A site operator moves palletised cartons from the ends of roller conveyors to racks and floor places, day and night. Hand stackers tie up a person for each move, and the gangways are too narrow for a counterweight truck. The operator wants a driverless pallet stacker that steers itself, charges itself, and can be driven by hand when something goes wrong. It runs the trucks and pays for their repairs, so wearing parts must come out quickly and be available from ordinary suppliers.

Floors are dry indoor concrete, 5 to 40 °C. Pallets are 1,200 × 1,000 mm, entered from the 1,000 mm side. Under the deck, each side of the middle runner, is a lane 350 mm wide and 126 mm high, open to the floor. Below conveyors and racks the floor is clear to 120 mm. The charging posts supply 48 V through side contacts 378 and 424 mm above the floor, with a pilot contact at 461 mm.

About 400 trucks a year are planned.

| Need | Target or limit |
|---|---|
| Rated load | 1,000 kg, centred 600 mm from the fork face |
| Highest surface for a pallet | 1,750 mm |
| Fork tops when lowered | 95 mm at most |
| Width | 1,000 mm at most, the pallet's own |
| Height, lowered | 2,250 mm at most |
| Length with pallet | 1,750 mm at most |
| Turning radius | 1,300 mm at most |
| Mass, empty | 800 kg at most |
| Travel, empty / laden | 1.3 / 1.0 m/s at least |
| Lifting, laden | 100 mm/s at least |
| Slope, laden | drive on 3 %, park on 8 % |
| Floor joints | 4 mm |
| Work between charges | 5 h |
| Safety | ISO 3691-4 |
| Build cost | €15,000 at most |

# The design

**What the load does to the truck**

1. **Legs under the load, no counterweight.** The length limit leaves 1,750 − 1,200 = 550 mm for the body. With front wheels at the fork face and every kilogram at the far end, balancing the load takes 1,000 × 600 / 550 = 1,090 kg. That already exceeds 800 kg. Two wheeled legs therefore run under the forks, through the pallet's open lanes. The load wheels centre on x = 740 mm from the fork face, beyond the load centre.

2. **Wheel loads.** The drive axle is at x = −190, so the wheelbase is 930 mm. The load wheels take 1,000 × 790 / 930 = 850 kg of payload. I allow 150 kg of truck as well, which makes 500 kg, or 4.9 kN, per leg.

3. **Tandem load wheels.** Low forks limit the wheels to 80 mm diameter. One wheel per leg would sit at its 500 kg rating. Two on a rocking frame carry 250 kg each. The frame's ±2.9° over 108 mm spacing allows 5.5 mm of height difference.

4. **Box legs.** Each leg has two 20 × 46 mm bars, with 10 mm plates between them top and bottom. At the heel, 4.9 kN × 794 mm = 3.9 kN·m on a section modulus of 41,800 mm³ gives 93 MPa. S355 takes that statically; fatigue is open, see the check.

**Lifting high from a low mast**

5. **Two mast stages.** Setting a pallet on 1,750 mm needs fork tops near 1,880. In a single-stage mast the upper carriage roller, 600 mm up when lowered, would end near 2,390, above the height limit. One ram therefore lifts an inner mast by 1,000 mm, and two leaf chains lift the forks twice as far, from 86 to 2,086 mm.

6. **One hydraulic ram.** A motor-driven screw would also lift, but a ram can be resealed by any forklift workshop, and I expect it to cost less. With estimated masses of 109 kg for the carriage and 83 kg for the inner mast, the ram lifts (2 × 1,109 + 83) × 9.81 = 22.6 kN. A 50 mm bore needs 115 bar. Treating the full 2,120 mm between seats as 40 mm rod, buckling starts at 58 kN. Spherical seats at both ends keep bending out of it. The pump's 7 l/min would move the ram at 59 mm/s. Allowing for a little leakage I count on 58, so the forks rise at 116 mm/s.

7. **Mast channels.** The load hangs 633 mm ahead of the chains: 9,810 N × 633 mm = 6.2 kN·m, or 6.5 with the forks. Carriage rollers 470 mm apart see 6.9 kN each, against a static 32 kN. One outer channel takes 3.25 kN·m on 43,600 mm³, or 75 MPa. Brass plugs in the roller stubs are set by screws to take up sideways play after welding.

8. **Hollow forks.** Each fork is an 8 mm sheet channel, 180 × 60 mm, that drops over its leg. The heel sees 4,905 N × 600 mm = 2.94 kN·m. The plain channel would reach about 200 MPa; 8 × 20 mm bars inside its flanges bring that to about 120. Cast noses close the tips.

**Turning inside the gangway**

9. **One driven, steered wheel.** A differential pair turns about its own axle, so the fixed load wheels 930 mm away would scrub. Swivelling wheels do not fit the legs. A single wheel steering ±110° lets the truck pivot about the load wheels. Two sprung castors steady the body.

10. **Traction.** The 3,000 rpm motor through 24:1 and a 230 mm wheel gives 1.5 m/s. A 3 % slope plus 2 % rolling resistance needs 1,700 × 9.81 × 0.05 × 0.115 = 96 N·m; the drive gives 105 steadily. Its 320 N·m peak stays under the gearbox's 350. The brake's two circuits total 8 N·m, or 192 N·m at the wheel: 1,670 N against 1,334 N on 8 %.

11. **Steering.** Laden, the drive wheel carries about 700 kg less the castors' 2 × 620 N, or 5.6 kN. Scrubbing on the spot needs at most 5.6 kN × 0.7 × 35 mm = 137 N·m. The servo, 40:1 reducer and 4:1 gear pair give 175. At the 420 N·m peak the reducer carries 105 of its 110. A crossed roller bearing carries the unit.

**Seeing people and surviving repairs**

12. **Scanners at the cut corners.** Two look through a skirt slot at 148 mm, and their fields meet inside the bumper's face. A third, in the right leg's heel, looks under the raised forks. From 1.2 m/s, braking at 1.7 m/s² takes 0.42 m. The stop buttons, scanners, encoders and tilt sensor use two channels each.

13. **Access.** Six M10 screws hold the whole drive unit, which leaves through the front. It must first rise 39 mm to clear the base, so front cover, skirts, pump unit and battery come off before it. The wheel alone comes out much faster: with the truck jacked up about 210 mm and the wheel steered across it, it slides 23 mm off its hub and drops through a 254 mm hole in the base.

14. **Energy.** The pack holds 48 V × 50 Ah = 2.4 kWh. At an estimated average of 320 W, 80 % of it lasts 6 h.

15. **Processes chosen by cost.** At 400 trucks a year I avoid press and injection tools. Plate and covers are laser-cut, and bent where needed. The rounded front cover is vacuum formed in ABS, which needs only a simple mould.

**Cables**

- The steered unit's leads rise to a clip on the steering axis and twist up to 110° over 617 mm between clips.
- The carriage cable runs over a sprung pulley at 80 mm radius, ten times its diameter.
- The hose falls from the pump to the cylinder foot, where a burst valve sits.
- Head and lidar cables stay on the fixed mast.

**Making**

- Chassis, masts, carriage: mainly S355 plate and rolled channel, cut, drilled, welded, then powder coated.
- Pins and shafts: 42CrMo4, turned, hardened and ground.
- Gears: turned, hobbed, teeth induction hardened.
- Fork noses: investment cast.
- Skirts, columns, head: 2 mm DC01, laser-cut and bent where needed.
- Bought: motors, gearboxes, brake, ram, pump unit, chains, bearings, wheels, battery, drives, scanners.

**Assembly**

1. Weld and coat the chassis, inner mast and carriage, grinding the fork heel welds first.
2. Fit load wheels, castors and scanners, then slide in the drive unit.
3. Fit chain ends and cylinder. Lower in the inner mast with the carriage, then fit the crosshead.
4. Level the forks at the chain anchors and set the side plugs.
5. Fit panel, pump, battery and looms.
6. Plug in the head's leads, slide it on, then fit guards and covers.
7. Test stops, brakes and manual mode.

**Check against the brief**

| Target | Verdict |
|---|---|
| 1,000 kg at 600 mm | To be tested: the stresses above allow it, but the heel welds' fatigue life is unproven and must be worked out before release |
| Surface at 1,750 mm | Met: fork tops reach 2,086, the pallet's base 1,960 |
| Lowered forks | Met: 86 of 95 mm |
| Width | Met: 952 of 1,000 mm, over the bumper |
| Height | Met: 2,038 of 2,250 mm, over the lidar |
| Length with pallet | Met: about 1,570 of 1,750 mm |
| Turning radius | Met: about 1,150 of 1,300 mm |
| Mass | Estimated 700 kg; to be weighed |
| Travel speed, 1.3 / 1.0 m/s | Met: 1.5 / 1.2 m/s drive end first with forks low, 1.3 / 1.0 m/s forks first at 200 to 250 mm of lift. Forks first with forks lower, it only creeps; see below |
| Lifting speed | Met by pump flow: 116 mm/s against 100 |
| Slopes | Parking on 8 % met: 1,670 N against 1,334 N. Driving on 3 % to be tested: 105 N·m against 96 rests on estimated mass and rolling resistance |
| 4 mm joints | Bogie travel suffices; to be tested |
| 5 h of work | To be tested |
| 5 to 40 °C | Not shown: the heat of drives and pump under the cover at 40 °C has to be worked out |
| Quick repairs, ordinary parts | Open: wheel and brake changes have to be timed, and stock suppliers named |
| Pallet lanes, floor space, charging posts | Met: forks 180 mm wide and 86 high in lanes of 350 × 126, load wheels 80 high under 120; contacts at the given heights |
| ISO 3691-4 | Not met until the fork-nose sensors below are in and the tilt sensor has its angle; then to be tested |
| Build cost | Not costed: quotes for bought units and weldments must be added up |

Trade-offs, and what must still change before release:

- With 1,000 kg fully raised the truck tips at an estimated 6°. It lifts high only on level floor, and creeps at 0.3 m/s above 250 mm of lift. Off the level, a tilt sensor on the safety controller blocks raising and driving above 250 mm, in manual mode too, at an angle that tilt tests still have to give. The other leads alone fill 27 sockets, so the controller has 45: one for this sensor, and enough left for those in the fork noses.
- Forks first below 200 mm of lift it also creeps, because the rear scanner is masked. The fork noses need safety-rated sensors that stop the truck short of a person's foot; their range has to be worked out, and the model doesn't have them yet. Inside a pallet they must be muted, because the 1,180 mm forks end only 20 mm short of whatever stands behind it.
- Forks first and empty, the speed limit is 1.3 m/s at 200 to 250 mm of lift; the laden truck's 1.0 would miss the brief. Braking at 1.0 m/s² then takes 1.3² / 2 = 0.85 m instead of 0.50, and 0.15 s of response adds 0.20 m. The field runs 1.4 m past the fork tips, which leaves 0.35 m to spare. It ends 1.24 + 1.4 = 2.64 m from the rear scanner, which reaches 3 m. Tests must still show that the truck stops within it.
- At fork heights of about 750 to 980 mm the inner mast hides half the navigation lidar's view, and from about 960 mm up a 1,040 mm carton hides most of that half. Trials must prove that the truck keeps its position by the other half; if not, it needs a second lidar.
- Castor shims must come out as the drive tyre wears.

design.py (build123d, millimetres) builds the pieces and their assembly, and ends with product, the parts list, where each made piece names the folder of its shop programs. Its other words: bodies: what moves as one, the first standing still; joins: how the copies of a body hold; joints: a tree, each at 0 in the pose drawn; holds_by: the pair that keeps a setting, or hand, or load; stops: copies that meet at the end of a range; couples: gears, screws, belts and cables; rolls: how it runs on the floor; springs: their two ends; cables: drawn only; order: each copy with the way it comes from, and how far; show: about six seconds of the product at work; along: threaded on before the wire is fixed; carries: the load of its use; yearly: how many are made in a year; spec: the ratings, loads, sizes and flows of such a product; drives: what moves each axis; tools: tool points with their payload; unit: two parts of one bought reducer or screw. Part 1 of 5:

FILE: design.py
import math
from functools import cache

from build123d import *


# Driverless pallet stacker, 1000 kg. x = 0 is the fork face, the forks point to +x, left is +y.
SIDES = (1, -1)
UP, DOWN, FORE, AFT, LEFT, RIGHT = (0, 0, 1), (0, 0, -1), (-1, 0, 0), (1, 0, 0), (0, 1, 0), (0, -1, 0)
STANDS, HANGS = (Align.CENTER, Align.CENTER, Align.MIN), (Align.CENTER, Align.CENTER, Align.MAX)
PITCH = {3: 0.5, 4: 0.7, 5: 0.8, 6: 1, 8: 1.25, 10: 1.5, 12: 1.75, 14: 1.5, 22: 1.5, 30: 1.5}  # ISO 261
PASS = {3: 3.4, 4: 4.5, 5: 5.5, 6: 6.6, 8: 9, 10: 11, 12: 13.5}  # ISO 273 medium
LEAD_IN, TIGHT, BEARING_TIGHT = 0.5, 0.03, 0.02  # chamfer of pressed seats; interference of a dowel, and of a bearing in an N7 bore
PANEL_HOLE, PANEL_NOTCH = 22.3, (3.2, 13)  # IEC 60947-5-1
WIDE_WASHER = (5.3, 15, 1.2)  # ISO 7093 M5, under the heads that clamp plastic

# Body
HALF = 460
GROUND = 26  # under the base and the legs
SHEET = 2  # every steel cover, and its inside bend radius
SEAM = 2
SKIRT_X, SKIRT_TOP = -338, 238
CORNER_Y, CORNER_ANGLE = 337, 30  # the cut corners in plan
SLOT_Z, SLOT_H, SLOT_X = 135, 50, -136  # the corner scanners look out here
SLOT_END, TAB_X, TAB_Z, TAB_W = (45, 80), -235, 82, 30  # the slot's tall rear end, and the screw under the slot
HATCH_Z, HATCH_HALF, HATCH_LAP = 64, 230, 10  # opens on the drive wheel
PROW_HALF, PROW_ANGLE, WEB_NOTCH = 30, 15, 47  # the slot runs on across webs and hatch, to a prow in the middle
BUMPER_T, BUMPER_H, BUMPER_Z, BUMPER_END = 16, 40, 22, -60
COLUMN_BACK, COLUMN_FACE, COLUMN_SEAM, COLUMN_TOP = -155, -45, 1668, 1990
BACK_FLANGE, FACE_FLANGE = 60, 100
SIDE_X, SIDE_KNEE, SHOULDER_X, SHOULDER_Z = -268, 1150, -222, 1212
COVER_X, COVER_T, COVER_R, DECK_Z, BROW_Z = -332, 3, 12, 1318, 1230
SIDE_DRAFT, DECK_DRAFT, BROW_ANGLE, SHOULDER_ANGLE = 3, 3, 20, 32
BAND_W, BAND_Z, BAND_H, BAND_DEEP = 260, 790, 760, 6  # sunk band that stiffens the front cover
VENT_L, VENT_W, VENTS = 180, 8, [z + 18 * k for z in (450, 1058) for k in range(5)]
LIGHT_Z, LIGHT_H, LIGHT_W, LIGHT_R = 1398, 400, 60, 12
LENS_T, LENS_RIM, LENS_RIM_T, LENS_PLAY = 8, 8, 3, 0.6
LIGHT_BOARD, LIGHT_HOLES, LIGHT_PLUG, LIGHT_STANDOFF = (384, 30), (-180, -60, 60, 180), -165, 40
HANDLE_X, HANDLE_FRONT, HANDLE_BACK, HANDLE_HALF, HANDLE_LEAN = -110, -34, 26, 70, 8
GRIP_AT, GRIP_HOLE, ENABLER = (56, 60), (52, 62), (30, 24, 6)  # an enabling switch lies under the fingers in each grip
HANDLE_PLATE, HANDLE_PLATE_T, HANDLE_THREAD = (134, 330), 5, 14  # carries the handle past the plastic cover
GUSSET, GUSSET_T, GUSSET_Y, GUSSET_SCREWS = (70, 55), 15, 150, (-22, -56)
ANTENNA_Z, COLUMN_CABLE_Y = 1410, 428
BAR_X, BAR_L, BAR_H, BAR_T, BARS_Z, PILOT = -128, 132, 18, 8, (378, 424), (-132, 461)  # charging contacts
PAD_W, PAD_H, PAD_T, PAD_Z, BAR_SUNK, BAR_R, BAR_PLAY = 148, 154, 8, 419, 3, 4, 0.3  # their insulator
CHARGE_SCREWS_X, PAD_SCREWS_Z, BAR_SINK = (-130, -80), (352, 486), 13.44  # ISO 10642 M6
TERMINAL_WINDOW = (86, 116)  # behind the insulator, it keeps the steel cover clear of the live nuts and washer

# Head
HEAD_HALF, HEAD_Z, HEAD_H, HEAD_X, HEAD_LEAN, HEAD_BACK = 130, 1512, 236, -344, 5, -145
BEACON_X, HEAD_LIDAR_X, SPOT_UP = -228, -238, 196
SPOT_DIP, SPOT_D, SPOT_L, SPOT_FOOT = 30, 40, 30, (44, 6)  # the beam meets the floor 3.6 m ahead
TIE_SCREW = (-295, 133)  # the leads of spot and display are tied to a screw in each side
HEAD_OFF, LOOP_TOP, LOOP_FOOT = 150, 1735, 1550  # the hood's leads are plugged while it stands this far off, and then lie in loops
LENS_THREAD = 30
SCREEN_UP, SCREEN_CUT, SCREEN_HOLES, BEZEL_T = 92, (192, 138), (210, 120), 8
GLASS, GLASS_T, GLASS_ROOM, GASKET_T, GASKET_W = (176, 120), 2, 1.5, 1, 6
HOOD_SCREW_Y, DUCT_Z, DUCT, DUCT_WALL, DUCT_R, DUCT_END = 100, 1612, (40, 60), 4, 6, 457
DUCT_CAP_T, DUCT_CAP_L = HALF - DUCT_END, 10
POST, POST_WALL, POST_R = (25, 25), 2.5, 4  # tube that hides the navigation lidar's cable
NAV_X, SEAT_T, SEAT_HOLE, LIDAR_EARS = -170, 5, 18, 84
HOOD_GROMMET, SHELF_GROMMET, COLUMN_GROMMET, KEYHOLE = (20, 16), (24, 19), (30, 24), 22  # hole and bore: each passes an M12 plug

# Chassis
BASE_T, BASE_END, WALL_T = 12, -49, 10
BASE_TOP = GROUND + BASE_T
WELL_X, WELL_D = -193, 254  # the drive wheel drops out through this hole in the base
DOOR_HALF, DOOR_TOP = 122, 660  # the drive unit turns in this opening of the bulkhead
WEB_Y, SHELF_Y, SHELF_TOP, SHELF_INSET = 190, 182, 325, 14
WEB_SCREWS_Z, COVER_FOOT_Z = (95, 205), 280
TRACK = 195  # forks 570 across
LEG_TIP, LEG_TOP, LEG_BAR_T, LEG_GAP, LEG_BOX_END = 890, 72, 20, 96, 640  # the legs' section
LEG_NOSE, LEG_NOSE_X = (25, 20), 869
HEEL_X, BRIDGE_Z, BRIDGE_T, BRIDGE_HALF = -54, 420, 20, 258
BRIDGE_TOP = BRIDGE_Z + BRIDGE_T
BRACKET, BRACKET_WALL, BRACKET_H, BRACKET_SCREWS = (80, 60), 5, 30, 40
SKIRT_BRACKETS, SIDE_BRACKETS, TOP_BRACKETS = (85, 205), (290, 720, 1110, 1645), (1710, 1948)
SCANNER, SCAN_Z, SCAN_NOTCH = (-249, 413), 148, 12  # square to the cut corners, looking over the castors' forks: the two fields meet inside the bumper
SCANNER_W, SCANNER_BODY, SCANNER_WINDOW, SCANNER_SCREWS = 68, 38, 36, 52
SCANNER_CABLE, EDGE_CABLE = (-228, 425), (-179, 424)
FORK_SCANNER, FORK_SCANNER_TOP, SCANNER_SHELF, FORK_SCANNER_LOOM = (-60, -TRACK), 190, 72, (-220, 255)  # in the right leg's heel, looking under the lifted forks
LOOM_Z, CHARGE_LOOM_Z, LOOM_SLOT, LINER_T = 1165, 560, (56, 30), 1.5  # cable holes from the body into the columns

# Passive wheels
BOGIE_X, BOGIE_Z, BOGIE_HALF, BOGIE_T, BOGIE_TAIL, BOGIE_ROCK = 740, 46, 54, 10, 118, 2.9  # rocks over a 5 mm step
LOAD_D, LOAD_W, SHIM_T = 80, 70, 2
PIN_D, AXLE_PLAY, PIVOT_PLAY, BUSH_D = 20, 0.02, 0.04, 23  # 6204 bearings, ISO 3547 bushes
AXLE_L = LOAD_W + 2 * (SHIM_T + BOGIE_T)
PIVOT_L = LEG_GAP + 2 * LEG_BAR_T
PIVOT_PIN, AXLE_PIN, ROD_PIN, ANCHOR_PIN, KEEPER_PIN = (6, 40), (4, 40), (6, 60), (3, 20), (6, 45)  # spring pins ISO 8752
CASTOR_X, CASTOR_Y, CASTOR_D, CASTOR_W, CASTOR_TRAIL = -237, 300, 100, 50, 20
CASTOR_H = SCAN_Z + SCANNER_WINDOW / 2 + SCANNER_BODY  # castor and scanner hang under one deck
CASTOR_CROWN, CASTOR_CROWN_T, CASTOR_POT = 130, 6, 68  # only the spring's round pot rises through the scanners' plane
CASTOR_PLATE, CASTOR_PLATE_T, CASTOR_HOLES = (110, 135), 5, (80, 105)
CASTOR_SHIMS, CASTOR_SHIM_T = 2, 3  # one comes out for each 3 mm that the drive tyre wears
CASTOR_TOP = CASTOR_H - CASTOR_SHIMS * CASTOR_SHIM_T
ARM_L, ARM_SWING, ARM_STOP, ARM_HALF, ARM_T, ARM_SEAT = 67, 8.3, 28, 32, 5, (-4, 112)  # the castor's wheel rises 10 mm
ARM_PIVOT_Z = 85  # close under the spring's seat, which so moves nearly along the spring
CASTOR_SPRING = (6.5, 45, 64, 5.5)  # wire, outside, fitted length, working coils; 620 N at the wheel as drawn, 1270 N at the stop
SPRING_SPIGOT_D, SPRING_SPIGOT_L = 31, 6  # each holds only an end coil

# Mast
STROKE, RAISED = 1000, 295  # of the ram; the forks go twice as far
RAIL_D, RAIL_W, RAIL_T, RAIL_GAP = 94, 42, 12, 4
OUTER_X, OUTER_Y, OUTER_TOP = -100, 398, 1985
WALL_X = OUTER_X - RAIL_D / 2 - WALL_T
TIE_HALF, TIE_H, MIDDLE_TIE_H = 390, 100, 120
GUARD_T, GUARD_LAP, GUARD_GAP, GUARD_R, GUARD_SCREWS_Y = 5, 24, 4, 8, (60, 200, 340)  # clear panes between the handle and the moving mast
INNER_X, INNER_Z, INNER_L, LOW_TIE_Z, CROWN_T = -95, 45, 1630, 700, 15  # heights with the forks down
INNER_Y = OUTER_Y - RAIL_W - RAIL_GAP
INNER_TOP = INNER_Z + INNER_L
MAST_ROLLERS, CARRIAGE_ROLLERS = ((-0.2, 110), (0.2, 860)), ((-0.2, 130), (0.2, 600))  # each set against the flange that the load presses it on
ROLLER_D, ROLLER_W, ROLLER_BORE = 69.6, 20, 30  # picked from sizes 0.2 apart to suit the channel
STUB_HOLE, STUB_PLAY, STUB_SPIGOT, STUB_COLLAR_D, STUB_COLLAR, STUB_L = 25, 0.2, RAIL_T, 40, 6, 30  # the spigot ends flush with the track
PLUG_D, PLUG_PLAY, PLUG_L, PLUG_PROUD, PLUG_CHAMFER, PLUG_HOLE = 20, 0.1, 14, 3.7, 1.5, 12  # side thrust plug, set to the welded mast by a screw behind it
THRUST_SCREW, JAM_SCREW = 20, 8  # M8, the second locks the first
CIRCLIP = {25: (23.9, 1.2, 4.4, 3), 30: (28.6, 1.5, 5, 3.5)}  # DIN 471: groove, thickness, lug, back
RAM_X, BARREL_D, RAM_BORE, ROD_D, BARREL_L, RAM_BASE, PISTON_L, PORT_Z = -78, 60, 50, 40, 1090, 20, 30, 20
SUMP_D, SUMP_DEEP = 42, 6  # the port opens here, under the lowered piston
BREATHER_AF, BREATHER_OUT, BREATHER_BORE = 14, 46, 3  # vents the rod's side of the piston
BREATHER_Z = RAM_BASE + STROKE + PISTON_L - 5
BALL_SEAT, BALL_SEAT_D, BALL_R, RAM_SPIGOT, RAM_SOCKET = 11.2, 36, 27, 20, 22  # DIN 6319 C and D at both ends: the cylinder takes no bending
RAM_Z, FOOT_SPIGOT, ROD_SPIGOT, ROD_SOCKET, ROD_PIN_Z = BRIDGE_TOP + BALL_SEAT, 31, 38, 30, 18
ROD_PIN_HOLE = 7  # in both spigots, wide of their pins, so that the cylinder can lean
SADDLE_Z, SADDLE_T, SADDLE_W, SADDLE_BORE, SADDLE_SCREWS, STRAP_W, STRAP_EAR = 670, 15, 100, 68, 86, 8, 19
CROSSHEAD, CROSSHEAD_UNDER, CROSSHEAD_OVER, CROWN_SCREWS = (60, 94), 60, 54, 56  # the crown, 3 over the chains, is their keeper
SHEAVE_Z = INNER_TOP - CROSSHEAD_OVER
CHAIN_Y, CHAIN_R, CHAIN_PITCH, CHAIN_H, CHAIN_W = 65, 45, 12.7, 12, 19  # leaf chain ISO 4347 LH0844
SHEAVE_D, SHEAVE_W, SHEAVE_GROOVE, SHEAVE_BORE, SHEAVE_RING = 96, 32, 22, 52, (55, 2.15)  # 6205 bearings, DIN 472
SHAFT_D, SHAFT_END = 25, 4
SHAFT_CLIP = CHAIN_Y + SHEAVE_W / 2
TRAILING_D, PULLEY_R, PULLEY_D, PULLEY_W, PULLEY_GROOVE, PULLEY_Y = 8, 80, 172, 17.7, 10, 198  # the carriage's cable bends at 10 diameters
PULLEY_PIN, PULLEY_PIN_L, PULLEY_PLAY, KEEPER_R = 12, 20, 0.2, 91  # ISO 7379
SLIDE, SLIDE_X, SLIDE_UNDER, SLIDE_TRAVEL = (25, 60, 118), -116, 18, (-20, 10)  # sprung, it takes up 40 mm of chain stretch
SLEEVE_D, SLEEVE_WALL, SLEEVE_PLAY, SLEEVES_APART, POCKET_D, POCKET = 12, 1.5, 0.5, 36, 17, 40
SLEEVE_L = SLIDE[2] + SLIDE_TRAVEL[1] - SLIDE_TRAVEL[0]
SLIDE_SPRING = (1.4, 16, POCKET - SLIDE_TRAVEL[0], 18)  # the two keep 30 N in the cable
PULLEY_X, PULLEY_Z = SLIDE_X + SLIDE[0] / 2 + SHIM_T + PULLEY_W / 2, INNER_TOP - SLIDE_TRAVEL[1] - SLIDE[2] + SLIDE_UNDER
FIXED_Y, MOVING_Y = PULLEY_Y - PULLEY_R, PULLEY_Y + PULLEY_R
CLAMP, CLAMP_SCREW, CLAMP_Z = (28, 30, 26), 9.5, 465  # DIN 3015 group 1, at both ends of that cable
STANDING_LINKS, RISING_LINKS, ANCHOR_EYE = 87, 21, 22  # the runs of chain that never reach the wheel
FIXED_STUD, LEVELLING_STUD, STUD_UNDER, ANCHOR_PIN_Z, WASHER_T = 36, 110, 25, 5, 2.5  # M12 chain anchors with 50 mm of take-up

# Carriage, with the forks down
CHEEK_Y = INNER_Y - RAIL_W - RAIL_GAP
CARRIAGE_T, CARRIAGE_TOP, CHEEK_T, CHEEK_BACK = 20, 675, 15, -128
UNDERTRAVEL, OVERTRAVEL = 5, 30  # past the ram's stroke, until the cheeks meet the base plate or the crown
CHEEK_Z, CHEEK_TOP = BASE_TOP + UNDERTRAVEL, INNER_TOP - STROKE - OVERTRAVEL
RIB_Y, RIB_T, RIB_D, RIB_TOP, LUG_Z, LUG_T, LUG_L = 102, 20, 30, 300, 220, 20, 62
LUG_WINDOW = (160, 275)  # a spanner reaches the levelling nuts through the carriage plate
FORK_L, FORK_W, FORK_H, FORK_T, FORK_R = 1180, 180, 60, 8, 18
STIFFENER, CONDUIT_D, CONDUIT_WALL, CONDUIT_L, CONDUIT_Z = (420, 8, 20), 8, 1.5, 980, 54  # inside the forks' flanges
STIFFENER_Y, CONDUIT_Y = FORK_W / 2 - FORK_T - STIFFENER[1] / 2, TRACK + FORK_W / 2 - FORK_T - CONDUIT_D / 2
ARCH_W, ARCH_MOUTH, ARCH_Z, ARCH_TOP, TOE = 165, 146, 48, 78, 12  # the carriage straddles the legs
NOSE_L, NOSE_W, NOSE_RISE, NOSE_EYE = 120, 100, 12, 23
CAMERA_Z, CAMERA_SCREWS, HUB_Y, HUB_Z, HUB_L = 110, 116, 180, 350, 200
HEEL_EYE_Y, HEEL_EYE_Z = 30, 55  # two eyes see the pallet's middle block when it is home
HUB_HOLES = [(70, 24), (-70, 24)]
WIRE_X, WIRE_Y, WIRE_ARM_Z, REEL_X, REEL_SCREWS = -72, -190, 635, -98, 84  # draw-wire encoder
LIFTED = 2 * RAISED

# Drive and steering
DRIVE_X, WHEEL_D, WHEEL_W, WHEEL_PCD, WHEEL_FACE, STEER = -190, 230, 70, 90, 22, 110
HELICAL_RATIO, BEVEL_RATIO, STEER_RATIO, LAYSHAFT_Y, CROWN_WHEEL_Y = 4, 6, 40, 55, 70
MODULE, GEAR_TEETH, PINION_TEETH, BACKLASH = 2.5, 96, 24, 0.1
GEAR_Z, GEAR_W, GEAR_HUB_D, GEAR_BORE, GEAR_RECESS, GEARBOX_PCD = 282, 20, 134, 50, 80, 190
GEARBOX_ANGLES = (30, 150, 210, 270, 330)  # the gap in the pattern clocks the gearbox
SLEW_BORE, SLEW_D, SLEW_W, SLEW_PITCH, SLEW_INNER_PCD, SLEW_OUTER_PCD = 90, 210, 25, 147.5, 112, 187
SLEW_SUNK, SLEW_PLAY, SPIGOT_L, SPIGOT_PLAY, RECESS, SINK_D, SINK = 7, 0.15, 6, 0.04, 4, 14, 8.6
SLEW_Z = SHELF_TOP + SLEW_SUNK - SLEW_W
DRIVE_T, DRIVE_HALF, DRIVE_FRONT, DRIVE_LOBE, DRIVE_HOLE = 20, 240, -130, 116, 168
DRIVE_TOP = SHELF_TOP + DRIVE_T
DRIVE_SCREWS = [(x, 220) for x in (-110, -50, 10)]  # from the steering axis
ADAPTER_D, ADAPTER_H, MOTOR_PILOT, MOTOR_PCD, MOTOR_D, MOTOR_L = 164, 28, 95, 145, 120, 160
MOTOR_Z = SLEW_Z + SLEW_W + ADAPTER_H
LUG_PIN_D, LUG_PIN_Z, LUG_PIN_R, LUG_PIN_L, STOP_R, STOP_ANGLE = 10, 19, 102, 45, 96, 120  # hard steering stop and the home switch's target
HOME_R, HOME_SCREWS = 115, 20
BRAKE_D, BRAKE_L, BRAKE_PCD, BRAKE_FLANGE, BRAKE_DISC, ENCODER_SCREWS, ENCODER_H = 103, 49.8, 90, 7, 7, 72, 32
BRAKE_CIRCUITS, ARMATURE_T, ARMATURE_SPLIT = (3, 5), 6, 1  # N m of the small and the large circuit
MOTOR_SHAFT, MOTOR_KEYWAY, MOTOR_SOCKET = 19, 12.3, (-72, 140)
CLIP_D, CLIP_OUTSIDE, CLIP_W, CLIP_T, CLIP_SCREW, CLIP_SPACER = 20, 25.6, 15, 2.2, 18, 20  # clips at both ends of the steered unit's loom
STAY_X, STAY_W, STAY_FOOT, STAY_WINDOW, STAY_CLIP, TWIST_TOP = -34, 94, 20, (62, 26), 50, 1252
PINION_ANGLE, PINION_Z, PINION_W, PINION_L, PINION_HUB, PINION_BORE, KEY_W, KEYWAY = 112.5, 280, 24, 36, 44, 20, 6, 12.8  # DIN 6885
CENTRES = MODULE * (GEAR_TEETH + PINION_TEETH) / 2
REDUCER_PILOT, REDUCER_PCD, REDUCER_L, SERVO_PCD, SERVO_L = 80, 100, 95, 70, 115

# Hydraulics and electrics
PUMP_X, PUMP_Y, PUMP_Z, BLOCK, BLOCK_H, PUMP_SCREWS = -243, 300, 670, 130, 60, 82
TANK_L, TANK_NECK, TANK, TANK_AT, FILLER = 290, 60, (140, 170), (5, 20), (-7, 84)  # filled with 3.9 l; the ram takes 1.96 l and leaves 50 mm over the strainer
GAUGE_X = -38  # the pressure sensor's port
PUMP_PLATE_T, BUFFER_H, BUFFERS, HOSE_Y, HOSE_Z = 6, 15, (158, 116), 215, RAM_Z + 40
PUMP_FLANGE, PUMP_FLANGE_HOLES = 6, [(s * 53, t * 53) for s in SIDES for t in SIDES]
BATTERY, BATTERY_Y, BATTERY_Z = (140, 250, 440), -240, 410
SERVICE, SERVICE_R, SERVICE_RIM, SERVICE_DEEP = (130, 70), 12, 10, 22  # well for the battery's isolator and charging socket, behind a window of the cover
TRAY_T, TRAY_W, TRAY_D, TRAY_FLANGE, TRAY_HOLE, TRAY_SCREWS = 4, 200, 148, 42, 27, 140
PANEL_T, PANEL_HALF, PANEL_Z, PANEL_KNEE, PANEL_STEP, PANEL_TOP = 8, 405, 668, 760, 915, 1220
PANEL_FOOT = (56, 200, 240)
PANEL_X = WALL_X - PANEL_T
PANEL_SCREWS = [(188, 682), (-240, 1010), (-340, 1208), (340, 1208)]
COVER_POSTS, POST_AF, POST_STUD, POST_RELIEF, POST_NECK = [(300, 1058), (-300, 1058)], 13, 17, 4, 6
POST_L = PANEL_X - COVER_X - COVER_T
EAR, EAR_T, SOCKET_H = 12, 3, 12
UNITS = {  # y, z, width, height, depth, sockets across and down; the middle stays free for the steered unit's loom
    "Traction drive": (145, 832, 150, 100, 55, 5, 2),
    "Steering drive": (122, 722, 80, 100, 45, 3, 2),
    "Charge contactor": (-352, 950, 56, 56, 50, 3, 1),
    "Fuse holder": (-259, 950, 70, 36, 36, 3, 1),
    "Main contactor": (-166, 950, 56, 56, 50, 3, 1),
    "Second contactor": (-80, 950, 56, 56, 50, 3, 1),
    "Power rail": (125, 975, 150, 60, 36, 4, 2),
    "Converter": (-130, 1035, 90, 70, 40, 4, 2),
    "Pump controller": (300, 975, 130, 100, 50, 4, 2),
    "Computer": (-302, 1140, 170, 110, 55, 6, 2),
    "Safety controller": (-104, 1140, 168, 100, 50, 9, 5),
    "Brake module": (112, 1050, 110, 60, 45, 3, 2),
    "Radio": (235, 1140, 80, 90, 35, 3, 1),
    "Sounder": (335, 1140, 56, 56, 30, 1, 1),
    "Tilt sensor": (-230, 1050, 40, 40, 25, 1, 1),
}
BOARD, BOARD_T, BOARD_AT, BOARD_HOLES, BOARD_STANDOFF = (140, 90), 1.6, (100, 1140), (65, 80), 10
BOARD_ROWS = {38: ("LIGHT_L", "BEACON", "LIGHT_R", "CAN"), -38: ("SUPPLY", "SOUNDER", "SPOT", "CHARGE")}
BOARD_PLUGS = {name: (u, v) for v, row in BOARD_ROWS.items() for name, u in zip(row, (-45, -20, 20, 45))}
BOTTOM_SWITCH, SWITCH_GAP = (-70, 712), 2

# Load
LOAD_CENTRE = 600  # of the rated 1000 kg
PALLET, PALLET_BOARD, PALLET_BLOCK, PALLET_X = (1200, 1000), 22, (100, 100, 82), 2
CARTON = (1178, 980, 1040)
PALLET_H = 3 * PALLET_BOARD + PALLET_BLOCK[2]
PALLET_Z = GROUND + FORK_H + LIFTED + PALLET_BOARD - PALLET_H


def tan(degrees):
    return math.tan(math.radians(degrees))


def polar(radius, degrees):
    return radius * math.cos(math.radians(degrees)), radius * math.sin(math.radians(degrees))


def aim(point, way):
    """A place whose z axis points that way."""
    return Plane(point, z_dir=way).location


def plan(inset):
    """The two corners of the body's left half, that far inside the skirt."""
    side_x = SKIRT_X + (HALF - CORNER_Y) * tan(CORNER_ANGLE)
    return [(SKIRT_X + inset, CORNER_Y - inset * tan(CORNER_ANGLE / 2)), (side_x + inset * tan(45 - CORNER_ANGLE / 2), HALF - inset)]


def strip(points, thickness, radius):
    """The section of a bent sheet along a middle line, with that inside radius."""
    line = [Vector(p) for p in points]
    ways = [(b - a).normalized() for a, b in zip(line, line[1:])]
    mitres = [Vector(UP).cross(a + b) / (1 + a.dot(b)) * thickness / 2 for a, b in zip(ways[:1] + ways, ways + ways[-1:])]
    with BuildSketch() as section:
        Polygon(*[p + m for p, m in zip(line, mitres)], *[p - m for p, m in zip(line[::-1], mitres[::-1])], align=None)
        for corner, mitre, a, b in zip(line[1:], mitres[1:], ways, ways[1:]):
            inward = mitre * math.copysign(1, a.cross(b).Z)
            fillet(section.vertices().sort_by_distance(corner + inward)[0], radius)
            fillet(section.vertices().sort_by_distance(corner - inward)[0], radius + thickness)
    return section.sketch


@cache
def blind(d, depth, tapped=True):
    """A blind hole down from z = 0 with its drill point; a tapped one is drilled three pitches deeper."""
    core, end = (round(d - PITCH[d] + 0.01, 1), depth + 3 * PITCH[d]) if tapped else (d, depth)
    step = [(d / 2, -depth), (core / 2, -depth)] if tapped else []
    with BuildPart() as hole:
        with BuildSketch(Plane.XZ):
            Polygon((0, 0), (d / 2, 0), *step, (core / 2, -end), (0, -end - core / 2 / tan(59)), align=None)
        revolve(axis=Axis.Z)
    return hole.part


def gear_outline(teeth):
    """Involute spur teeth, 20 degrees, the first on +x."""
    pitch = MODULE * teeth / 2
    base, root, tip = pitch * math.cos(math.radians(20)), pitch - 1.25 * MODULE, pitch + MODULE
    involute = lambda r: math.tan(math.acos(base / r)) - math.acos(base / r)
    half = lambda r: math.degrees((math.pi * MODULE / 2 - BACKLASH) / (2 * pitch) + involute(pitch) - involute(r))
    foot, step = max(base, root), 360 / teeth
    radii = [foot + (tip - foot) * k / 4 for k in range(5)]
    edges = []
    for angle in (k * step for k in range(teeth)):
        for s in SIDES:
            edges.append(Edge.make_spline([Vector(polar(r, angle + s * half(r))) for r in radii]))
            if foot > root:
                edges.append(Edge.make_line(polar(root, angle + s * half(foot)), polar(foot, angle + s * half(foot))))
        edges.append(Edge.make_three_point_arc(*[polar(tip, angle + k * half(tip)) for k in (-1, 0, 1)]))
        edges.append(Edge.make_three_point_arc(*[polar(root, angle + a) for a in (half(foot), step / 2, step - half(foot))]))
    return Face(Wire.combine(edges)[0])


# ---------------------------------------------------------------- Chassis and outer mast, one weldment


def make_base_plate():
    half = [*plan(SHEET + 1), (BASE_END, HALF - SHEET - 1)]
    with BuildPart() as plate:
        with BuildSketch() as flat:
            Polygon(*half, *[(x, -y) for x, y in half[::-1]], align=None)
            fillet(flat.vertices(), 6)
            with Locations((WELL_X, 0)):
                Circle(WELL_D / 2, mode=Mode.SUBTRACT)
            with Locations(*[(CASTOR_X, s * CASTOR_Y) for s in SIDES]):
                Circle(CASTOR_D / 2 + CASTOR_TRAIL + 8, mode=Mode.SUBTRACT)
                RectangleRounded(*[size + 4 for size in CASTOR_PLATE], 12, mode=Mode.SUBTRACT)
            with Locations(*[(WALL_X + WALL_T, s * TRACK) for s in SIDES]):
                Rectangle(HALF, PIVOT_L, align=(Align.MIN, Align.CENTER), mode=Mode.SUBTRACT)  # each leg runs through to the bulkhead as a whole box
        extrude(amount=BASE_T)
    return plate.part


TRAY_HOLES = [(BATTERY_Y + s * TRAY_SCREWS / 2, z) for z in (BATTERY_Z - TRAY_HOLE, BATTERY_Z + BATTERY[2] + TRAY_HOLE) for s in SIDES]
BUFFER_HOLES = [(PUMP_Y + s * BUFFERS[0] / 2, PUMP_Z + t * BUFFERS[1] / 2) for s in SIDES for t in SIDES]
LOOM_HOLES = [(COLUMN_CABLE_Y, LOOM_Z), (-COLUMN_CABLE_Y, LOOM_Z), (-COLUMN_CABLE_Y, CHARGE_LOOM_Z), (HOSE_Y, HOSE_Z), FORK_SCANNER_LOOM]
LOWER_GUARD = (DECK_Z + GUARD_GAP, DUCT_Z - MIDDLE_TIE_H / 2 + GUARD_LAP)
UPPER_GUARD = (DUCT_Z + MIDDLE_TIE_H / 2 - GUARD_LAP, OUTER_TOP - TIE_H + GUARD_LAP)
SILL_HOLES, UNDER_DUCT_HOLES, OVER_DUCT_HOLES, LINTEL_HOLES = [
    [(s * y, edge + inward * GUARD_LAP / 2) for s in SIDES for y in GUARD_SCREWS_Y[first:]] for edge, inward, first in zip(LOWER_GUARD + UPPER_GUARD, 2 * SIDES, (0, 1, 1, 0))]
GUARD_HOLES = SILL_HOLES + UNDER_DUCT_HOLES + OVER_DUCT_HOLES + LINTEL_HOLES


def make_bulkhead():
    with BuildPart() as wall:
        with BuildSketch(Plane.YZ):
            with Locations((0, BASE_TOP)):
                RectangleRounded(2 * (HALF - 2 * SHEET), DECK_Z + SEAM - BASE_TOP, 4, align=(Align.CENTER, Align.MIN))
                RectangleRounded(2 * TIE_HALF, LOWER_GUARD[0] + GUARD_LAP - BASE_TOP, 4, align=(Align.CENTER, Align.MIN))
                RectangleRounded(2 * GUARD_LAP + SEAM, HEAD_Z - GUARD_GAP - BASE_TOP, 4, align=(Align.CENTER, Align.MIN))  # backs the seam of the lower guards
                RectangleRounded(2 * DOOR_HALF, 2 * (DOOR_TOP - BASE_TOP), 15, mode=Mode.SUBTRACT)
            with Locations(*LOOM_HOLES):
                SlotOverall(*LOOM_SLOT, rotation=90, mode=Mode.SUBTRACT)
            with Locations(*[(s * (HALF - 2 * SHEET), SLOT_Z) for s in SIDES]):
                RectangleRounded(2 * SCAN_NOTCH, SLOT_H, 6, mode=Mode.SUBTRACT)  # the corner scanners look past here
            for thread, holes in ((8, TRAY_HOLES + COVER_POSTS), (6, BUFFER_HOLES + PANEL_SCREWS + [(-CLIP_SCREW, TWIST_TOP)]), (5, SILL_HOLES), (12, [BOTTOM_SWITCH])):
                with Locations(*holes):
                    Circle(thread / 2, mode=Mode.SUBTRACT)
        extrude(amount=WALL_T)
    return wall.part


def rail_section():
    """Rolled mast channel, its back on y = 0, open to +y."""
    with BuildSketch() as section:  # without its root radii
        Rectangle(RAIL_D, RAIL_W, align=(Align.CENTER, Align.MIN))
        with Locations((0, RAIL_T)):
            Rectangle(RAIL_D - 2 * RAIL_T, RAIL_W, align=(Align.CENTER, Align.MIN), mode=Mode.SUBTRACT)
    return section.sketch


@cache
def make_outer_rail():
    with BuildPart() as rail:
        extrude(rail_section(), amount=OUTER_TOP - BASE_TOP)
        with Locations(*[aim((0, 0, LIGHT_Z + z - BASE_TOP), RIGHT) for z in LIGHT_HOLES]):
            Hole(3 / 2, RAIL_T)
    return rail.part


def make_middle_tie():
    pad = HEAD_H - 2 * SHEET
    hole = blind(4, 10)
    with BuildPart() as tie:
        with BuildSketch(Plane.YZ) as flat:
            Rectangle(2 * HEAD_HALF, pad)
            with Locations((0, DUCT_Z - HEAD_Z - HEAD_H / 2)):
                Rectangle(2 * TIE_HALF, MIDDLE_TIE_H)
            fillet(flat.vertices(), 5)
            with Locations((0, -HEAD_Z - HEAD_H / 2)), Locations(*UNDER_DUCT_HOLES, *OVER_DUCT_HOLES):
                Circle(5 / 2, mode=Mode.SUBTRACT)
            with GridLocations(HUB_L + EAR, 0, 2, 1):
                Circle(4 / 2, mode=Mode.SUBTRACT)
        extrude(amount=WALL_T)
        with Locations(*[aim((WALL_T / 2, s * HOOD_SCREW_Y, t * pad / 2), (0, 0, t)) for s in SIDES for t in SIDES]):
            add(hole, mode=Mode.SUBTRACT)
    return tie.part


def make_top_tie():
    with BuildPart() as tie:
        with BuildSketch(Plane.YZ):
            RectangleRounded(2 * TIE_HALF, TIE_H, 5)
            with Locations((0, TIE_H / 2 - OUTER_TOP)), Locations(*LINTEL_HOLES):
                Circle(5 / 2, mode=Mode.SUBTRACT)
        extrude(amount=WALL_T)
    return tie.part


@cache
def make_cable_duct():
    with BuildPart() as duct:
        with BuildSketch():
            RectangleRounded(*DUCT, DUCT_R)
            RectangleRounded(*[size - 2 * DUCT_WALL for size in DUCT], DUCT_R - DUCT_WALL, mode=Mode.SUBTRACT)
        extrude(amount=DUCT_END - HEAD_HALF - 1)
        with Locations(aim((DUCT[0] / 2, 0, DUCT_END - COLUMN_CABLE_Y), AFT)):
            Hole(COLUMN_GROMMET[0] / 2, DUCT_WALL)
    return duct.part


def make_lidar_post():
    with BuildPart() as post:
        with BuildSketch():
            RectangleRounded(*POST, POST_R)
            RectangleRounded(*[size - 2 * POST_WALL for size in POST], POST_R - POST_WALL, mode=Mode.SUBTRACT)
        extrude(amount=OUTER_TOP - HEAD_Z - HEAD_H - SEAM)
    return post.part


def make_lidar_seat():
    with BuildPart() as seat:
        with BuildSketch():
            RectangleRounded(44, LIDAR_EARS + 16, 8)
            Circle(SEAT_HOLE / 2, mode=Mode.SUBTRACT)
            with GridLocations(0, LIDAR_EARS, 1, 2):
                Circle(4 / 2, mode=Mode.SUBTRACT)
        extrude(amount=SEAT_T)
    return seat.part


@cache
def make_leg_bar():
    back = WALL_X + WALL_T
    with BuildPart() as bar:
        with BuildSketch(Plane.XZ) as flat:
            Polygon((back, GROUND), (LEG_TIP - 55, GROUND), (LEG_TIP, LEG_TOP - 20), (LEG_TIP, LEG_TOP),
                    (HEEL_X, LEG_TOP), (HEEL_X, BRIDGE_Z), (back, BRIDGE_Z), align=None)
            fillet(flat.vertices().sort_by_distance((HEEL_X, LEG_TOP))[0], 30)
            fillet(flat.vertices().group_by(Axis.X)[-1], 10)
            with Locations((BOGIE_X, BOGIE_Z)):
                Circle(PIN_D / 2, mode=Mode.SUBTRACT)
        extrude(amount=LEG_BAR_T / 2, both=True)
        with Locations((BOGIE_X, 0, LEG_TOP)):
            Hole(PIVOT_PIN[0] / 2)
    return bar.part


@cache
def make_leg_plate():
    with BuildPart() as plate:
        with BuildSketch():
            Rectangle(LEG_BOX_END - WALL_X - WALL_T, LEG_GAP, align=(Align.MIN, Align.CENTER))
        extrude(amount=WALL_T)
    return plate.part


@cache
def make_leg_nose():
    with BuildPart() as nose:
        with BuildSketch(Plane.XZ):
            Rectangle(*LEG_NOSE)
        extrude(amount=LEG_GAP / 2, both=True)
    return nose.part


def make_apron():
    with BuildPart() as apron:
        with BuildSketch(Plane.YZ):
            Rectangle(2 * TRACK - PIVOT_L, BRIDGE_Z - BASE_TOP, align=(Align.CENTER, Align.MIN))
        extrude(amount=WALL_T)
    return apron.part


def make_bridge():
    """Carries the cylinder and the chains' fixed ends on the heels of the legs."""
    with BuildPart() as bridge:
        with BuildSketch():
            with Locations((HEEL_X - RAM_X, 0)):
                Rectangle(HEEL_X - WALL_X - WALL_T, 2 * BRIDGE_HALF, align=(Align.MAX, Align.CENTER))
            Circle(BARREL_D / 2 + 5)
            Circle(RAM_SOCKET / 2, mode=Mode.SUBTRACT)
            with Locations((DRIVE_X - RAM_X, 0)):
                Circle(MOTOR_D / 2 + 6, mode=Mode.SUBTRACT)
            with Locations(*[(-CHAIN_R, s * CHAIN_Y) for s in SIDES]):
                Circle(12 / 2, mode=Mode.SUBTRACT)
            with Locations(*[(REEL_X - RAM_X, WIRE_Y + s * REEL_SCREWS / 2) for s in SIDES]):
                Circle(4 / 2, mode=Mode.SUBTRACT)
        extrude(amount=BRIDGE_T)
        with Locations(aim((0, 0, BRIDGE_T / 2), AFT)):
            Hole(ROD_PIN[0] / 2)
    return bridge.part


@cache
def make_web():
    skirt, cover, top, hole = SKIRT_X + SHEET - WALL_X, COVER_X + COVER_T - WALL_X, SHELF_TOP - BASE_T, blind(5, 12)
    with BuildPart() as web:
        with BuildSketch(Plane.XZ):
            Polygon((0, BASE_TOP), (0, top), (cover, top), (cover, SKIRT_TOP), (skirt, SKIRT_TOP - 10), (skirt, 75), (cover, 65), (cover, BASE_TOP), align=None)
            with Locations((skirt, SLOT_Z)):
                RectangleRounded(2 * WEB_NOTCH, SLOT_H, 6, mode=Mode.SUBTRACT)  # the corner scanner looks across the front here
        extrude(amount=WALL_T / 2, both=True)
        with Locations(*[aim((skirt, 0, z), FORE) for z in WEB_SCREWS_Z], aim((cover, 0, COVER_FOOT_Z), FORE)):
            add(hole, mode=Mode.SUBTRACT)
    return web.part


def corner_outline(inner):
    """A level plate in the body's left corner, with the holes for the scanner's and the bumper's cables."""
    front, side = plan(SHELF_INSET)
    with BuildSketch() as flat:
        Polygon((WALL_X, inner), (WALL_X, side[1]), side, front, (front[0], inner), align=None)
        with Locations(SCANNER, EDGE_CABLE):
            Circle(SHELF_GROMMET[0] / 2, mode=Mode.SUBTRACT)
    return flat.sketch


CORNER_EYES = [Pos(SCANNER[0], s * SCANNER[1], CASTOR_H) * Rot(0, 0, 90 - s * CORNER_ANGLE) for s in SIDES]
SCANNER_THREADS = [(s * SCANNER_SCREWS / 2, t * SCANNER_SCREWS / 2) for s in SIDES for t in SIDES]
SCANNER_HOLES = [tuple((CORNER_EYES[0] * Pos(x, y)).position)[:2] for x, y in SCANNER_THREADS if y < 0]


@cache
def make_shelf():
    with BuildPart() as shelf:
        extrude(corner_outline(SHELF_Y), amount=BASE_T / 2, both=True)
        with Locations(*[(DRIVE_X + x, y) for x, y in DRIVE_SCREWS]):
            Hole(10 / 2)
        with Locations(*SCANNER_HOLES):
            Hole(8)  # lets the driver through to the scanner's screws
    return shelf.part


@cache
def make_castor_deck():
    with BuildPart() as deck:
        extrude(corner_outline(WEB_Y + WALL_T), amount=BASE_T / 2, both=True)
        with Locations((CASTOR_X, CASTOR_Y)), GridLocations(*CASTOR_HOLES, 2, 2):
            Hole(8 / 2)
        with Locations(*SCANNER_HOLES):
            Hole(PASS[5] / 2)
    return deck.part


def castor_outline():
    with BuildSketch() as flat:
        RectangleRounded(*CASTOR_PLATE, 10)
        with GridLocations(*CASTOR_HOLES, 2, 2):
            Circle(PASS[8] / 2, mode=Mode.SUBTRACT)
    return flat.sketch


@cache
def make_castor_shim():
    with BuildPart() as shim:
        extrude(castor_outline(), amount=CASTOR_SHIM_T)
    return shim.part


FORK_SCANNER_HOLES = [(SCANNER_SCREWS / 2, s * SCANNER_SCREWS / 2) for s in SIDES]


def make_scanner_shelf():
    with BuildPart() as shelf:
        with BuildSketch():
            RectangleRounded(SCANNER_SHELF, LEG_GAP, 4)
            Circle(SHELF_GROMMET[0] / 2, mode=Mode.SUBTRACT)
            with Locations(*FORK_SCANNER_HOLES):
                Circle(PASS[5] / 2, mode=Mode.SUBTRACT)
        extrude(amount=BASE_T)
    return shelf.part


@cache
def make_skirt_tab():
    with BuildPart() as tab:
        with BuildSketch(Plane.XZ) as flat:
            Rectangle(TAB_W, TAB_Z - BASE_TOP + 8, align=(Align.CENTER, Align.MIN))
            fillet(flat.vertices().group_by(Axis.Y)[-1], 6)
            with Locations((0, TAB_Z - BASE_TOP)):
                Circle(5 / 2, mode=Mode.SUBTRACT)
        extrude(amount=WALL_T / 2, both=True)
    return tab.part


@cache
def make_cover_bracket():
    with BuildPart() as bracket:
        with BuildSketch():
            RectangleRounded(*BRACKET, 2 * BRACKET_WALL)
            RectangleRounded(*[size - 2 * BRACKET_WALL for size in BRACKET], BRACKET_WALL, mode=Mode.SUBTRACT)
        extrude(amount=BRACKET_H / 2, both=True)
        with Locations(*[aim((s * BRACKET_SCREWS / 2, BRACKET[1] / 2, 0), LEFT) for s in SIDES]):
            Hole(5 / 2, BRACKET_WALL)
    return bracket.part


def make_cylinder_saddle():
    hole, back, seat = blind(6, 14), WALL_X + WALL_T - RAM_X, PULLEY_X - RAM_X - CLAMP[2] / 2
    with BuildPart() as saddle:
        with BuildSketch():
            with Locations((back, 0)):
                Rectangle(-back - 1, SADDLE_W, align=(Align.MIN, Align.CENTER))
                Rectangle(SADDLE_T - 3, FIXED_Y, align=Align.MIN)  # arm behind the chain
            with Locations((back, FIXED_Y + CLAMP_SCREW / 2)):
                Rectangle(seat - back, CLAMP[0], align=(Align.MIN, Align.CENTER))  # seat of the cable clamp
            Circle(SADDLE_BORE / 2, mode=Mode.SUBTRACT)
        extrude(amount=SADDLE_T)
        with Locations(*[aim((x, y, SADDLE_T / 2), AFT) for x, y in ((-1, SADDLE_SCREWS / 2), (-1, -SADDLE_SCREWS / 2), (seat, FIXED_Y + CLAMP_SCREW))]):
            add(hole, mode=Mode.SUBTRACT)
    return saddle.part


def make_cylinder_strap():
    with BuildPart() as strap:
        with BuildSketch():
            Circle(SADDLE_BORE / 2 + STRAP_W)
            Rectangle(2 * STRAP_EAR, SADDLE_W)
            Circle(SADDLE_BORE / 2, mode=Mode.SUBTRACT)
            split(bisect_by=Plane.YZ.offset(1))
        extrude(amount=SADDLE_T)
        with Locations(*[aim((0, s * SADDLE_SCREWS / 2, SADDLE_T / 2), AFT) for s in SIDES]):
            Hole(PASS[6] / 2)
    return strap.part


# ---------------------------------------------------------------- Tandem load wheels


@cache
def make_bogie_plate():
    drop = LOAD_D / 2 - BOGIE_Z
    with BuildPart() as plate:
        with BuildSketch(Plane.XZ):
            with Locations((0, -2)):
                RectangleRounded(2 * BOGIE_HALF + 40, 42, 12)
            with Locations((0, (GROUND + LEG_TOP) / 2 - BOGIE_Z)):
                Rectangle(BOGIE_TAIL, 14, align=(Align.MAX, Align.CENTER))  # the tail limits the rocking inside the leg
            with Locations(*[(s * BOGIE_HALF, drop) for s in SIDES]):
                Circle(PIN_D / 2, mode=Mode.SUBTRACT)
            Circle(BUSH_D / 2, mode=Mode.SUBTRACT)
        extrude(amount=BOGIE_T / 2, both=True)
        with Locations(*[(s * BOGIE_HALF, 0, drop) for s in SIDES]):
            Hole(AXLE_PIN[0] / 2)
    return plate.part


@cache
def make_load_axle():
    with BuildPart() as axle:
        Cylinder((PIN_D - AXLE_PLAY) / 2, AXLE_L)
        chamfer(axle.edges().filter_by(GeomType.CIRCLE), 2 * LEAD_IN)
        with Locations(*[aim((0, 0, s * (AXLE_L - BOGIE_T) / 2), AFT) for s in SIDES]):
            Hole(AXLE_PIN[0] / 2)
    return axle.part


@cache
def make_pivot_pin():
    with BuildPart() as pin:
        Cylinder((PIN_D - PIVOT_PLAY) / 2, PIVOT_L)
        chamfer(pin.edges().filter_by(GeomType.CIRCLE), 2 * LEAD_IN)
        with Locations(aim((0, 0, (PIVOT_L - LEG_BAR_T) / 2), AFT)):
            Hole(PIVOT_PIN[0] / 2)
    return pin.part


# ---------------------------------------------------------------- Inner mast


@cache
def make_inner_rail_right():
    with BuildPart() as rail:
        extrude(rail_section(), amount=INNER_L)
        with Locations(*[aim((OUTER_X + x - INNER_X, 0, z - INNER_Z), RIGHT) for x, z in MAST_ROLLERS]):
            Hole(STUB_HOLE / 2, RAIL_T)
    return rail.part


def make_inner_rail_left():
    with BuildPart() as rail:
        mirror(make_inner_rail_right(), Plane.YZ)
    return rail.part


@cache
def make_inner_tie():
    with BuildPart() as tie:
        with BuildSketch(Plane.YZ):
            Rectangle(2 * (INNER_Y - RAIL_W), TIE_H, align=(Align.CENTER, Align.MIN))
        extrude(amount=WALL_T)
    return tie.part


def make_mast_crown():
    with BuildPart() as crown:
        with BuildSketch():
            RectangleRounded(RAIL_D, 2 * INNER_Y, 3)
            with Locations((RAM_X - INNER_X, 0)), GridLocations(0, CROWN_SCREWS, 1, 2):
                Circle(PASS[10] / 2, mode=Mode.SUBTRACT)
            with Locations((SLIDE_X - INNER_X, PULLEY_Y)), GridLocations(0, SLEEVES_APART, 1, 2):
                Circle(8 / 2, mode=Mode.SUBTRACT)
        extrude(amount=CROWN_T)
    return crown.part


@cache
def make_roller_stub():
    groove, clip = CIRCLIP[ROLLER_BORE][:2]
    hole = blind(PLUG_D, PLUG_HOLE, False)
    with BuildPart() as stub:
        Cylinder((STUB_HOLE - STUB_PLAY) / 2, STUB_SPIGOT, align=HANGS)
        Cylinder(STUB_COLLAR_D / 2, STUB_COLLAR, align=STANDS)
        Cylinder(ROLLER_BORE / 2, STUB_L, align=STANDS)
        ends = stub.edges().filter_by(GeomType.CIRCLE).sort_by(Axis.Z)
        chamfer([ends[0], ends[-1]], LEAD_IN)
        with BuildSketch(Plane.XY.offset(STUB_COLLAR + ROLLER_W)):
            Circle(ROLLER_BORE)
            Circle(groove / 2, mode=Mode.SUBTRACT)
        extrude(amount=clip + 0.1, mode=Mode.SUBTRACT)
        with Locations((0, 0, STUB_L)):
            add(hole, mode=Mode.SUBTRACT)
        Hole(8 / 2)
    return stub.part


@cache
def make_thrust_plug():
    with BuildPart() as plug:
        Cylinder((PLUG_D - PLUG_PLAY) / 2, PLUG_L, align=HANGS)
        chamfer(plug.edges().filter_by(GeomType.CIRCLE), PLUG_CHAMFER)
    return plug.part


def make_crosshead():
    for_rod, for_screw = blind(RAM_SOCKET, ROD_SOCKET, False), blind(10, 20)
    with BuildPart() as block:
        with BuildSketch(Plane.XY.offset(-CROSSHEAD_UNDER)):
            Rectangle(*CROSSHEAD)
        extrude(amount=CROSSHEAD_UNDER + CROSSHEAD_OVER)
        with Locations(Plane.XZ):
            Hole(SHAFT_D / 2)
        chamfer(block.edges().filter_by(GeomType.CIRCLE), LEAD_IN)
        with Locations(aim((0, 0, -CROSSHEAD_UNDER), DOWN)):
            add(for_rod, mode=Mode.SUBTRACT)
        with Locations(*[(0, s * CROWN_SCREWS / 2, CROSSHEAD_OVER) for s in SIDES]):
            add(for_screw, mode=Mode.SUBTRACT)
        with Locations(Plane.YZ.offset(CROSSHEAD[0] / 2)):
            Hole(8 / 2, CROSSHEAD[0] / 2)
        with Locations(aim((0, 0, ROD_PIN_Z - CROSSHEAD_UNDER), AFT)):
            Hole(ROD_PIN[0] / 2)
    return block.part


SHAFT_GROOVES = (-SHAFT_CLIP - CIRCLIP[SHAFT_D][1] - 0.1, SHAFT_CLIP)


def make_sheave_shaft():
    groove, clip = CIRCLIP[SHAFT_D][:2]
    with BuildPart() as shaft:
        Cylinder((SHAFT_D - AXLE_PLAY) / 2, 2 * (SHAFT_CLIP + SHAFT_END))
        chamfer(shaft.edges().filter_by(GeomType.CIRCLE), LEAD_IN)
        with BuildSketch(*[Plane.XY.offset(z) for z in SHAFT_GROOVES]):
            Circle(SHAFT_D)
            Circle(groove / 2, mode=Mode.SUBTRACT)
        extrude(amount=clip + 0.1, mode=Mode.SUBTRACT)
    return shaft.part


@cache
def make_chain_wheel():
    with BuildPart() as wheel:
        Cylinder(SHEAVE_D / 2, SHEAVE_W)
        Hole((SHEAVE_BORE - BEARING_TIGHT) / 2)
        chamfer(wheel.edges().filter_by(GeomType.CIRCLE), LEAD_IN)
        with BuildSketch():
            Circle(SHEAVE_D)
            Circle(CHAIN_R - CHAIN_H / 2, mode=Mode.SUBTRACT)
        extrude(amount=SHEAVE_GROOVE / 2, both=True, mode=Mode.SUBTRACT)
        Cylinder(SHEAVE_RING[0] / 2, SHEAVE_RING[1], mode=Mode.SUBTRACT)
    return wheel.part

def make_cable_pulley():
    with BuildPart() as pulley:
        Cylinder(PULLEY_D / 2, PULLEY_W)
        Hole((PULLEY_PIN + PULLEY_PLAY) / 2)
        chamfer(pulley.edges().filter_by(GeomType.CIRCLE), LEAD_IN)
        with BuildSketch():
            Circle(PULLEY_D)
            Circle(PULLEY_R - TRAILING_D / 2, mode=Mode.SUBTRACT)
        extrude(amount=PULLEY_GROOVE / 2, both=True, mode=Mode.SUBTRACT)
    return pulley.part


SLEEVES = [(0, s * SLEEVES_APART / 2) for s in SIDES]


def make_tensioner_slide():
    """z = 0 is the pulley's axis."""
    with BuildPart() as slide:
        with Locations((0, 0, -SLIDE_UNDER)):
            Box(*SLIDE, align=STANDS)
        with Locations(*[aim((x, y, -SLIDE_UNDER), DOWN) for x, y in SLEEVES]):
            CounterBoreHole((SLEEVE_D + SLEEVE_PLAY) / 2, POCKET_D / 2, POCKET)
        for d, z in ((10, 0), (KEEPER_PIN[0], KEEPER_R)):
            with Locations(aim((0, 0, z), AFT)):
                Hole(d / 2)
    return slide.part


@cache
def make_tensioner_sleeve():
    with BuildPart() as sleeve:
        Cylinder(SLEEVE_D / 2, SLEEVE_L, align=STANDS)
        Hole(SLEEVE_D / 2 - SLEEVE_WALL)
    return sleeve.part


# ---------------------------------------------------------------- Carriage and forks


def leg_arch():
    """Wide above for the fork's conduit, narrow below, where the fork's stiffeners bear."""
    half = [(ARCH_MOUTH / 2, 0), (ARCH_MOUTH / 2, ARCH_Z), (ARCH_W / 2, ARCH_Z), (ARCH_W / 2, ARCH_TOP)]
    with BuildSketch() as arch:
        Polygon(*half, *[(-y, z) for y, z in half[::-1]], align=None)
        fillet(arch.vertices().group_by(Axis.Y)[-1], FORK_R)
        fillet([v for v in arch.vertices().group_by(Axis.Y)[1] if abs(v.X) > ARCH_MOUTH / 2], CONDUIT_D / 2)
    return arch.sketch


def make_carriage_plate():
    arch = leg_arch()
    with BuildPart() as plate:
        with BuildSketch(Plane.YZ):
            with Locations((0, GROUND)):
                RectangleRounded(2 * CHEEK_Y + 20, CARRIAGE_TOP - GROUND, 10, align=(Align.CENTER, Align.MIN))
            with GridLocations(2 * TRACK, 0, 2, 1):
                add(arch, mode=Mode.SUBTRACT)
            with Locations((0, 510)), GridLocations(180, 0, 3, 1):
                RectangleRounded(140, 210, 25, mode=Mode.SUBTRACT)
            with Locations((0, CAMERA_Z)):
                RectangleRounded(96, 32, 6, mode=Mode.SUBTRACT)
            with Locations(*[(s * CAMERA_SCREWS / 2, CAMERA_Z) for s in SIDES], *[(HUB_Y + u, HUB_Z + v) for u, v in HUB_HOLES]):
                Circle(4 / 2, mode=Mode.SUBTRACT)
            with Locations(*[(s * HEEL_EYE_Y, HEEL_EYE_Z) for s in SIDES]):
                Circle(12 / 2, mode=Mode.SUBTRACT)
            with Locations(*[(s * (RIB_Y - LUG_L / 2), sum(LUG_WINDOW) / 2) for s in SIDES]):
                RectangleRounded(LUG_L, LUG_WINDOW[1] - LUG_WINDOW[0], 15, mode=Mode.SUBTRACT)
        extrude(amount=CARRIAGE_T)
    return plate.part


@cache
def make_carriage_cheek():
    with BuildPart() as cheek:
        with BuildSketch(Plane.XZ) as flat:
            Polygon((CHEEK_BACK, CHEEK_Z), (GROUND - CHEEK_Z - CARRIAGE_T - TOE, CHEEK_Z), (-CARRIAGE_T - TOE, GROUND), (-CARRIAGE_T, GROUND),
                    (-CARRIAGE_T, CHEEK_TOP), (CHEEK_BACK, CHEEK_TOP), align=None)
            fillet(flat.vertices().group_by(Axis.X)[0], 25)
            with Locations(*[(INNER_X + x, z) for x, z in CARRIAGE_ROLLERS]):
                Circle(STUB_HOLE / 2, mode=Mode.SUBTRACT)
            with Locations((PULLEY_X + CLAMP_SCREW, CLAMP_Z)):
                Circle(6 / 2, mode=Mode.SUBTRACT)
        extrude(amount=CHEEK_T / 2, both=True)
    return cheek.part


def rib_outline():
    """Stands behind the carriage plate, in line with a fork's flange."""
    with BuildSketch(Plane.XZ) as flat:
        Rectangle(RIB_D, RIB_TOP - GROUND, align=(Align.MAX, Align.MIN))
        chamfer(flat.vertices().group_by(Axis.X)[0], RIB_D - TOE)
    return flat.sketch


@cache
def make_heel_rib():
    with BuildPart() as rib:
        extrude(rib_outline(), amount=RIB_T / 2, both=True)
    return rib.part


@cache
def make_cheek_rib():
    with BuildPart() as rib:
        extrude(rib_outline(), amount=CHEEK_T / 2, both=True)
    return rib.part


@cache
def make_chain_lug():
    with BuildPart() as lug:
        with Locations((-RAM_X - CHAIN_R, RIB_Y - CHAIN_Y, 0)):
            Box(CARRIAGE_T + RIB_D, LUG_L, LUG_T, align=(Align.MAX, Align.MAX, Align.CENTER))
        Hole(PASS[12] / 2)
    return lug.part


def make_wire_arm():
    with BuildPart() as arm:
        with BuildSketch():
            Rectangle(-CARRIAGE_T - WIRE_X, 24, align=(Align.MIN, Align.CENTER))
            Circle(12)
            Circle(5 / 2, mode=Mode.SUBTRACT)
        extrude(amount=FORK_T)
    return arm.part


@cache
def make_fork():
    y, z = (FORK_W - FORK_T) / 2, FORK_H - FORK_T / 2
    with BuildPart() as fork:
        extrude(Plane.YZ * strip([(-y, 0), (-y, z), (y, z), (y, 0)], FORK_T, FORK_R), amount=FORK_L - NOSE_L, dir=AFT)
        with BuildSketch(Plane.XY.offset(FORK_H)):
            with Locations((BOGIE_X, 0)):
                RectangleRounded(2 * BOGIE_HALF + LOAD_D, LOAD_W + 8, 12)  # the load wheels show here when the fork is down
        extrude(amount=-FORK_T, mode=Mode.SUBTRACT)
    return fork.part


@cache
def make_fork_stiffener():
    with BuildPart() as bar:
        Box(*STIFFENER, align=(Align.MIN, Align.CENTER, Align.MIN))
    return bar.part


@cache
def make_fork_conduit():
    with BuildPart() as tube:
        Cylinder(CONDUIT_D / 2, CONDUIT_L, align=STANDS)
        Hole(CONDUIT_D / 2 - CONDUIT_WALL)
    return tube.part


def nose_form(wall):
    """The fork's nose as a solid, that far inside its skin, running on below its rim."""
    half, slope = FORK_W / 2 - wall, (FORK_W - NOSE_W) / 2 / NOSE_L
    length = NOSE_L - wall
    with BuildPart() as form:
        with BuildSketch(Plane.XY.offset(-FORK_T)) as flat:
            Polygon((0, -half), (length, slope * length - half), (length, half - slope * length), (0, half), align=None)
            fillet(flat.vertices().group_by(Axis.X)[-1], 36 - wall)
        extrude(amount=FORK_H + FORK_T - wall)
        fillet(form.edges().group_by(Axis.Z)[-1].sort_by(Axis.X)[1:], FORK_R + FORK_T - wall)
    return form.part


NOSE_RIM = Plane((0, 0, 0), z_dir=(-NOSE_RISE, 0, NOSE_L))


@cache
def make_fork_nose():
    with BuildPart() as nose:
        add(nose_form(0))
        add(nose_form(FORK_T), mode=Mode.SUBTRACT)
        split(bisect_by=NOSE_RIM)
        with Locations(aim((NOSE_L, 0, NOSE_EYE), AFT)):
            Hole(12 / 2, FORK_T)
    return nose.part


# ---------------------------------------------------------------- Steered drive unit

PINION_AT = polar(CENTRES, PINION_ANGLE)
STOP_HOLES = [polar(STOP_R, 180 + s * STOP_ANGLE) for s in SIDES]
HOME_HOLES = [(-HOME_R, s * HOME_SCREWS / 2) for s in SIDES]
SLEW_HOLES = [polar(SLEW_OUTER_PCD / 2, 15 + 30 * k) for k in range(12)]
GEAR_HOLES = [polar(SLEW_INNER_PCD / 2, 60 * k) for k in range(6)]
ADAPTER_HOLES = [polar(SLEW_INNER_PCD / 2, 30 + 60 * k) for k in range(6)]
GEARBOX_HOLES = [polar(GEARBOX_PCD / 2, angle) for angle in GEARBOX_ANGLES]
MOTOR_HOLES = [polar(MOTOR_PCD / 2, 45 + 90 * k) for k in range(4)]
BRAKE_HOLES = [polar(BRAKE_PCD / 2, 120 * k) for k in range(3)]
WHEEL_HOLES = [polar(WHEEL_PCD / 2, 90 + 72 * k) for k in range(5)]
REDUCER_HOLES = [(PINION_AT[0] + x, PINION_AT[1] + y) for x, y in (polar(REDUCER_PCD / 2, PINION_ANGLE + 45 + 90 * k) for k in range(4))]
SERVO_HOLES = [polar(SERVO_PCD / 2, 45 + 90 * k) for k in range(4)]
PLATE_HOLES = [(x, s * y) for s in SIDES for x, y in DRIVE_SCREWS]


def drive_plate_outline():
    with BuildSketch() as flat:
        with Locations((DRIVE_FRONT, 0)):
            RectangleRounded(WALL_X - DRIVE_X - DRIVE_FRONT - 5, 2 * DRIVE_HALF, 12, align=(Align.MIN, Align.CENTER))
        Circle(DRIVE_LOBE)
        fillet([v for v in flat.vertices() if abs(math.hypot(v.X, v.Y) - DRIVE_LOBE) < 0.01 and abs(v.Y) > 1], 12)
        Circle(DRIVE_HOLE / 2, mode=Mode.SUBTRACT)
    return flat.sketch


def make_drive_plate():
    with BuildPart() as plate:
        extrude(drive_plate_outline(), amount=DRIVE_T)
        Hole((SLEW_D + SLEW_PLAY) / 2, SLEW_SUNK)
        for d, holes in ((REDUCER_PILOT, [PINION_AT]), (8, SLEW_HOLES + STOP_HOLES), (6, REDUCER_HOLES), (4, HOME_HOLES), (PASS[10], PLATE_HOLES)):
            with Locations(*holes):
                Hole(d / 2)
    return plate.part
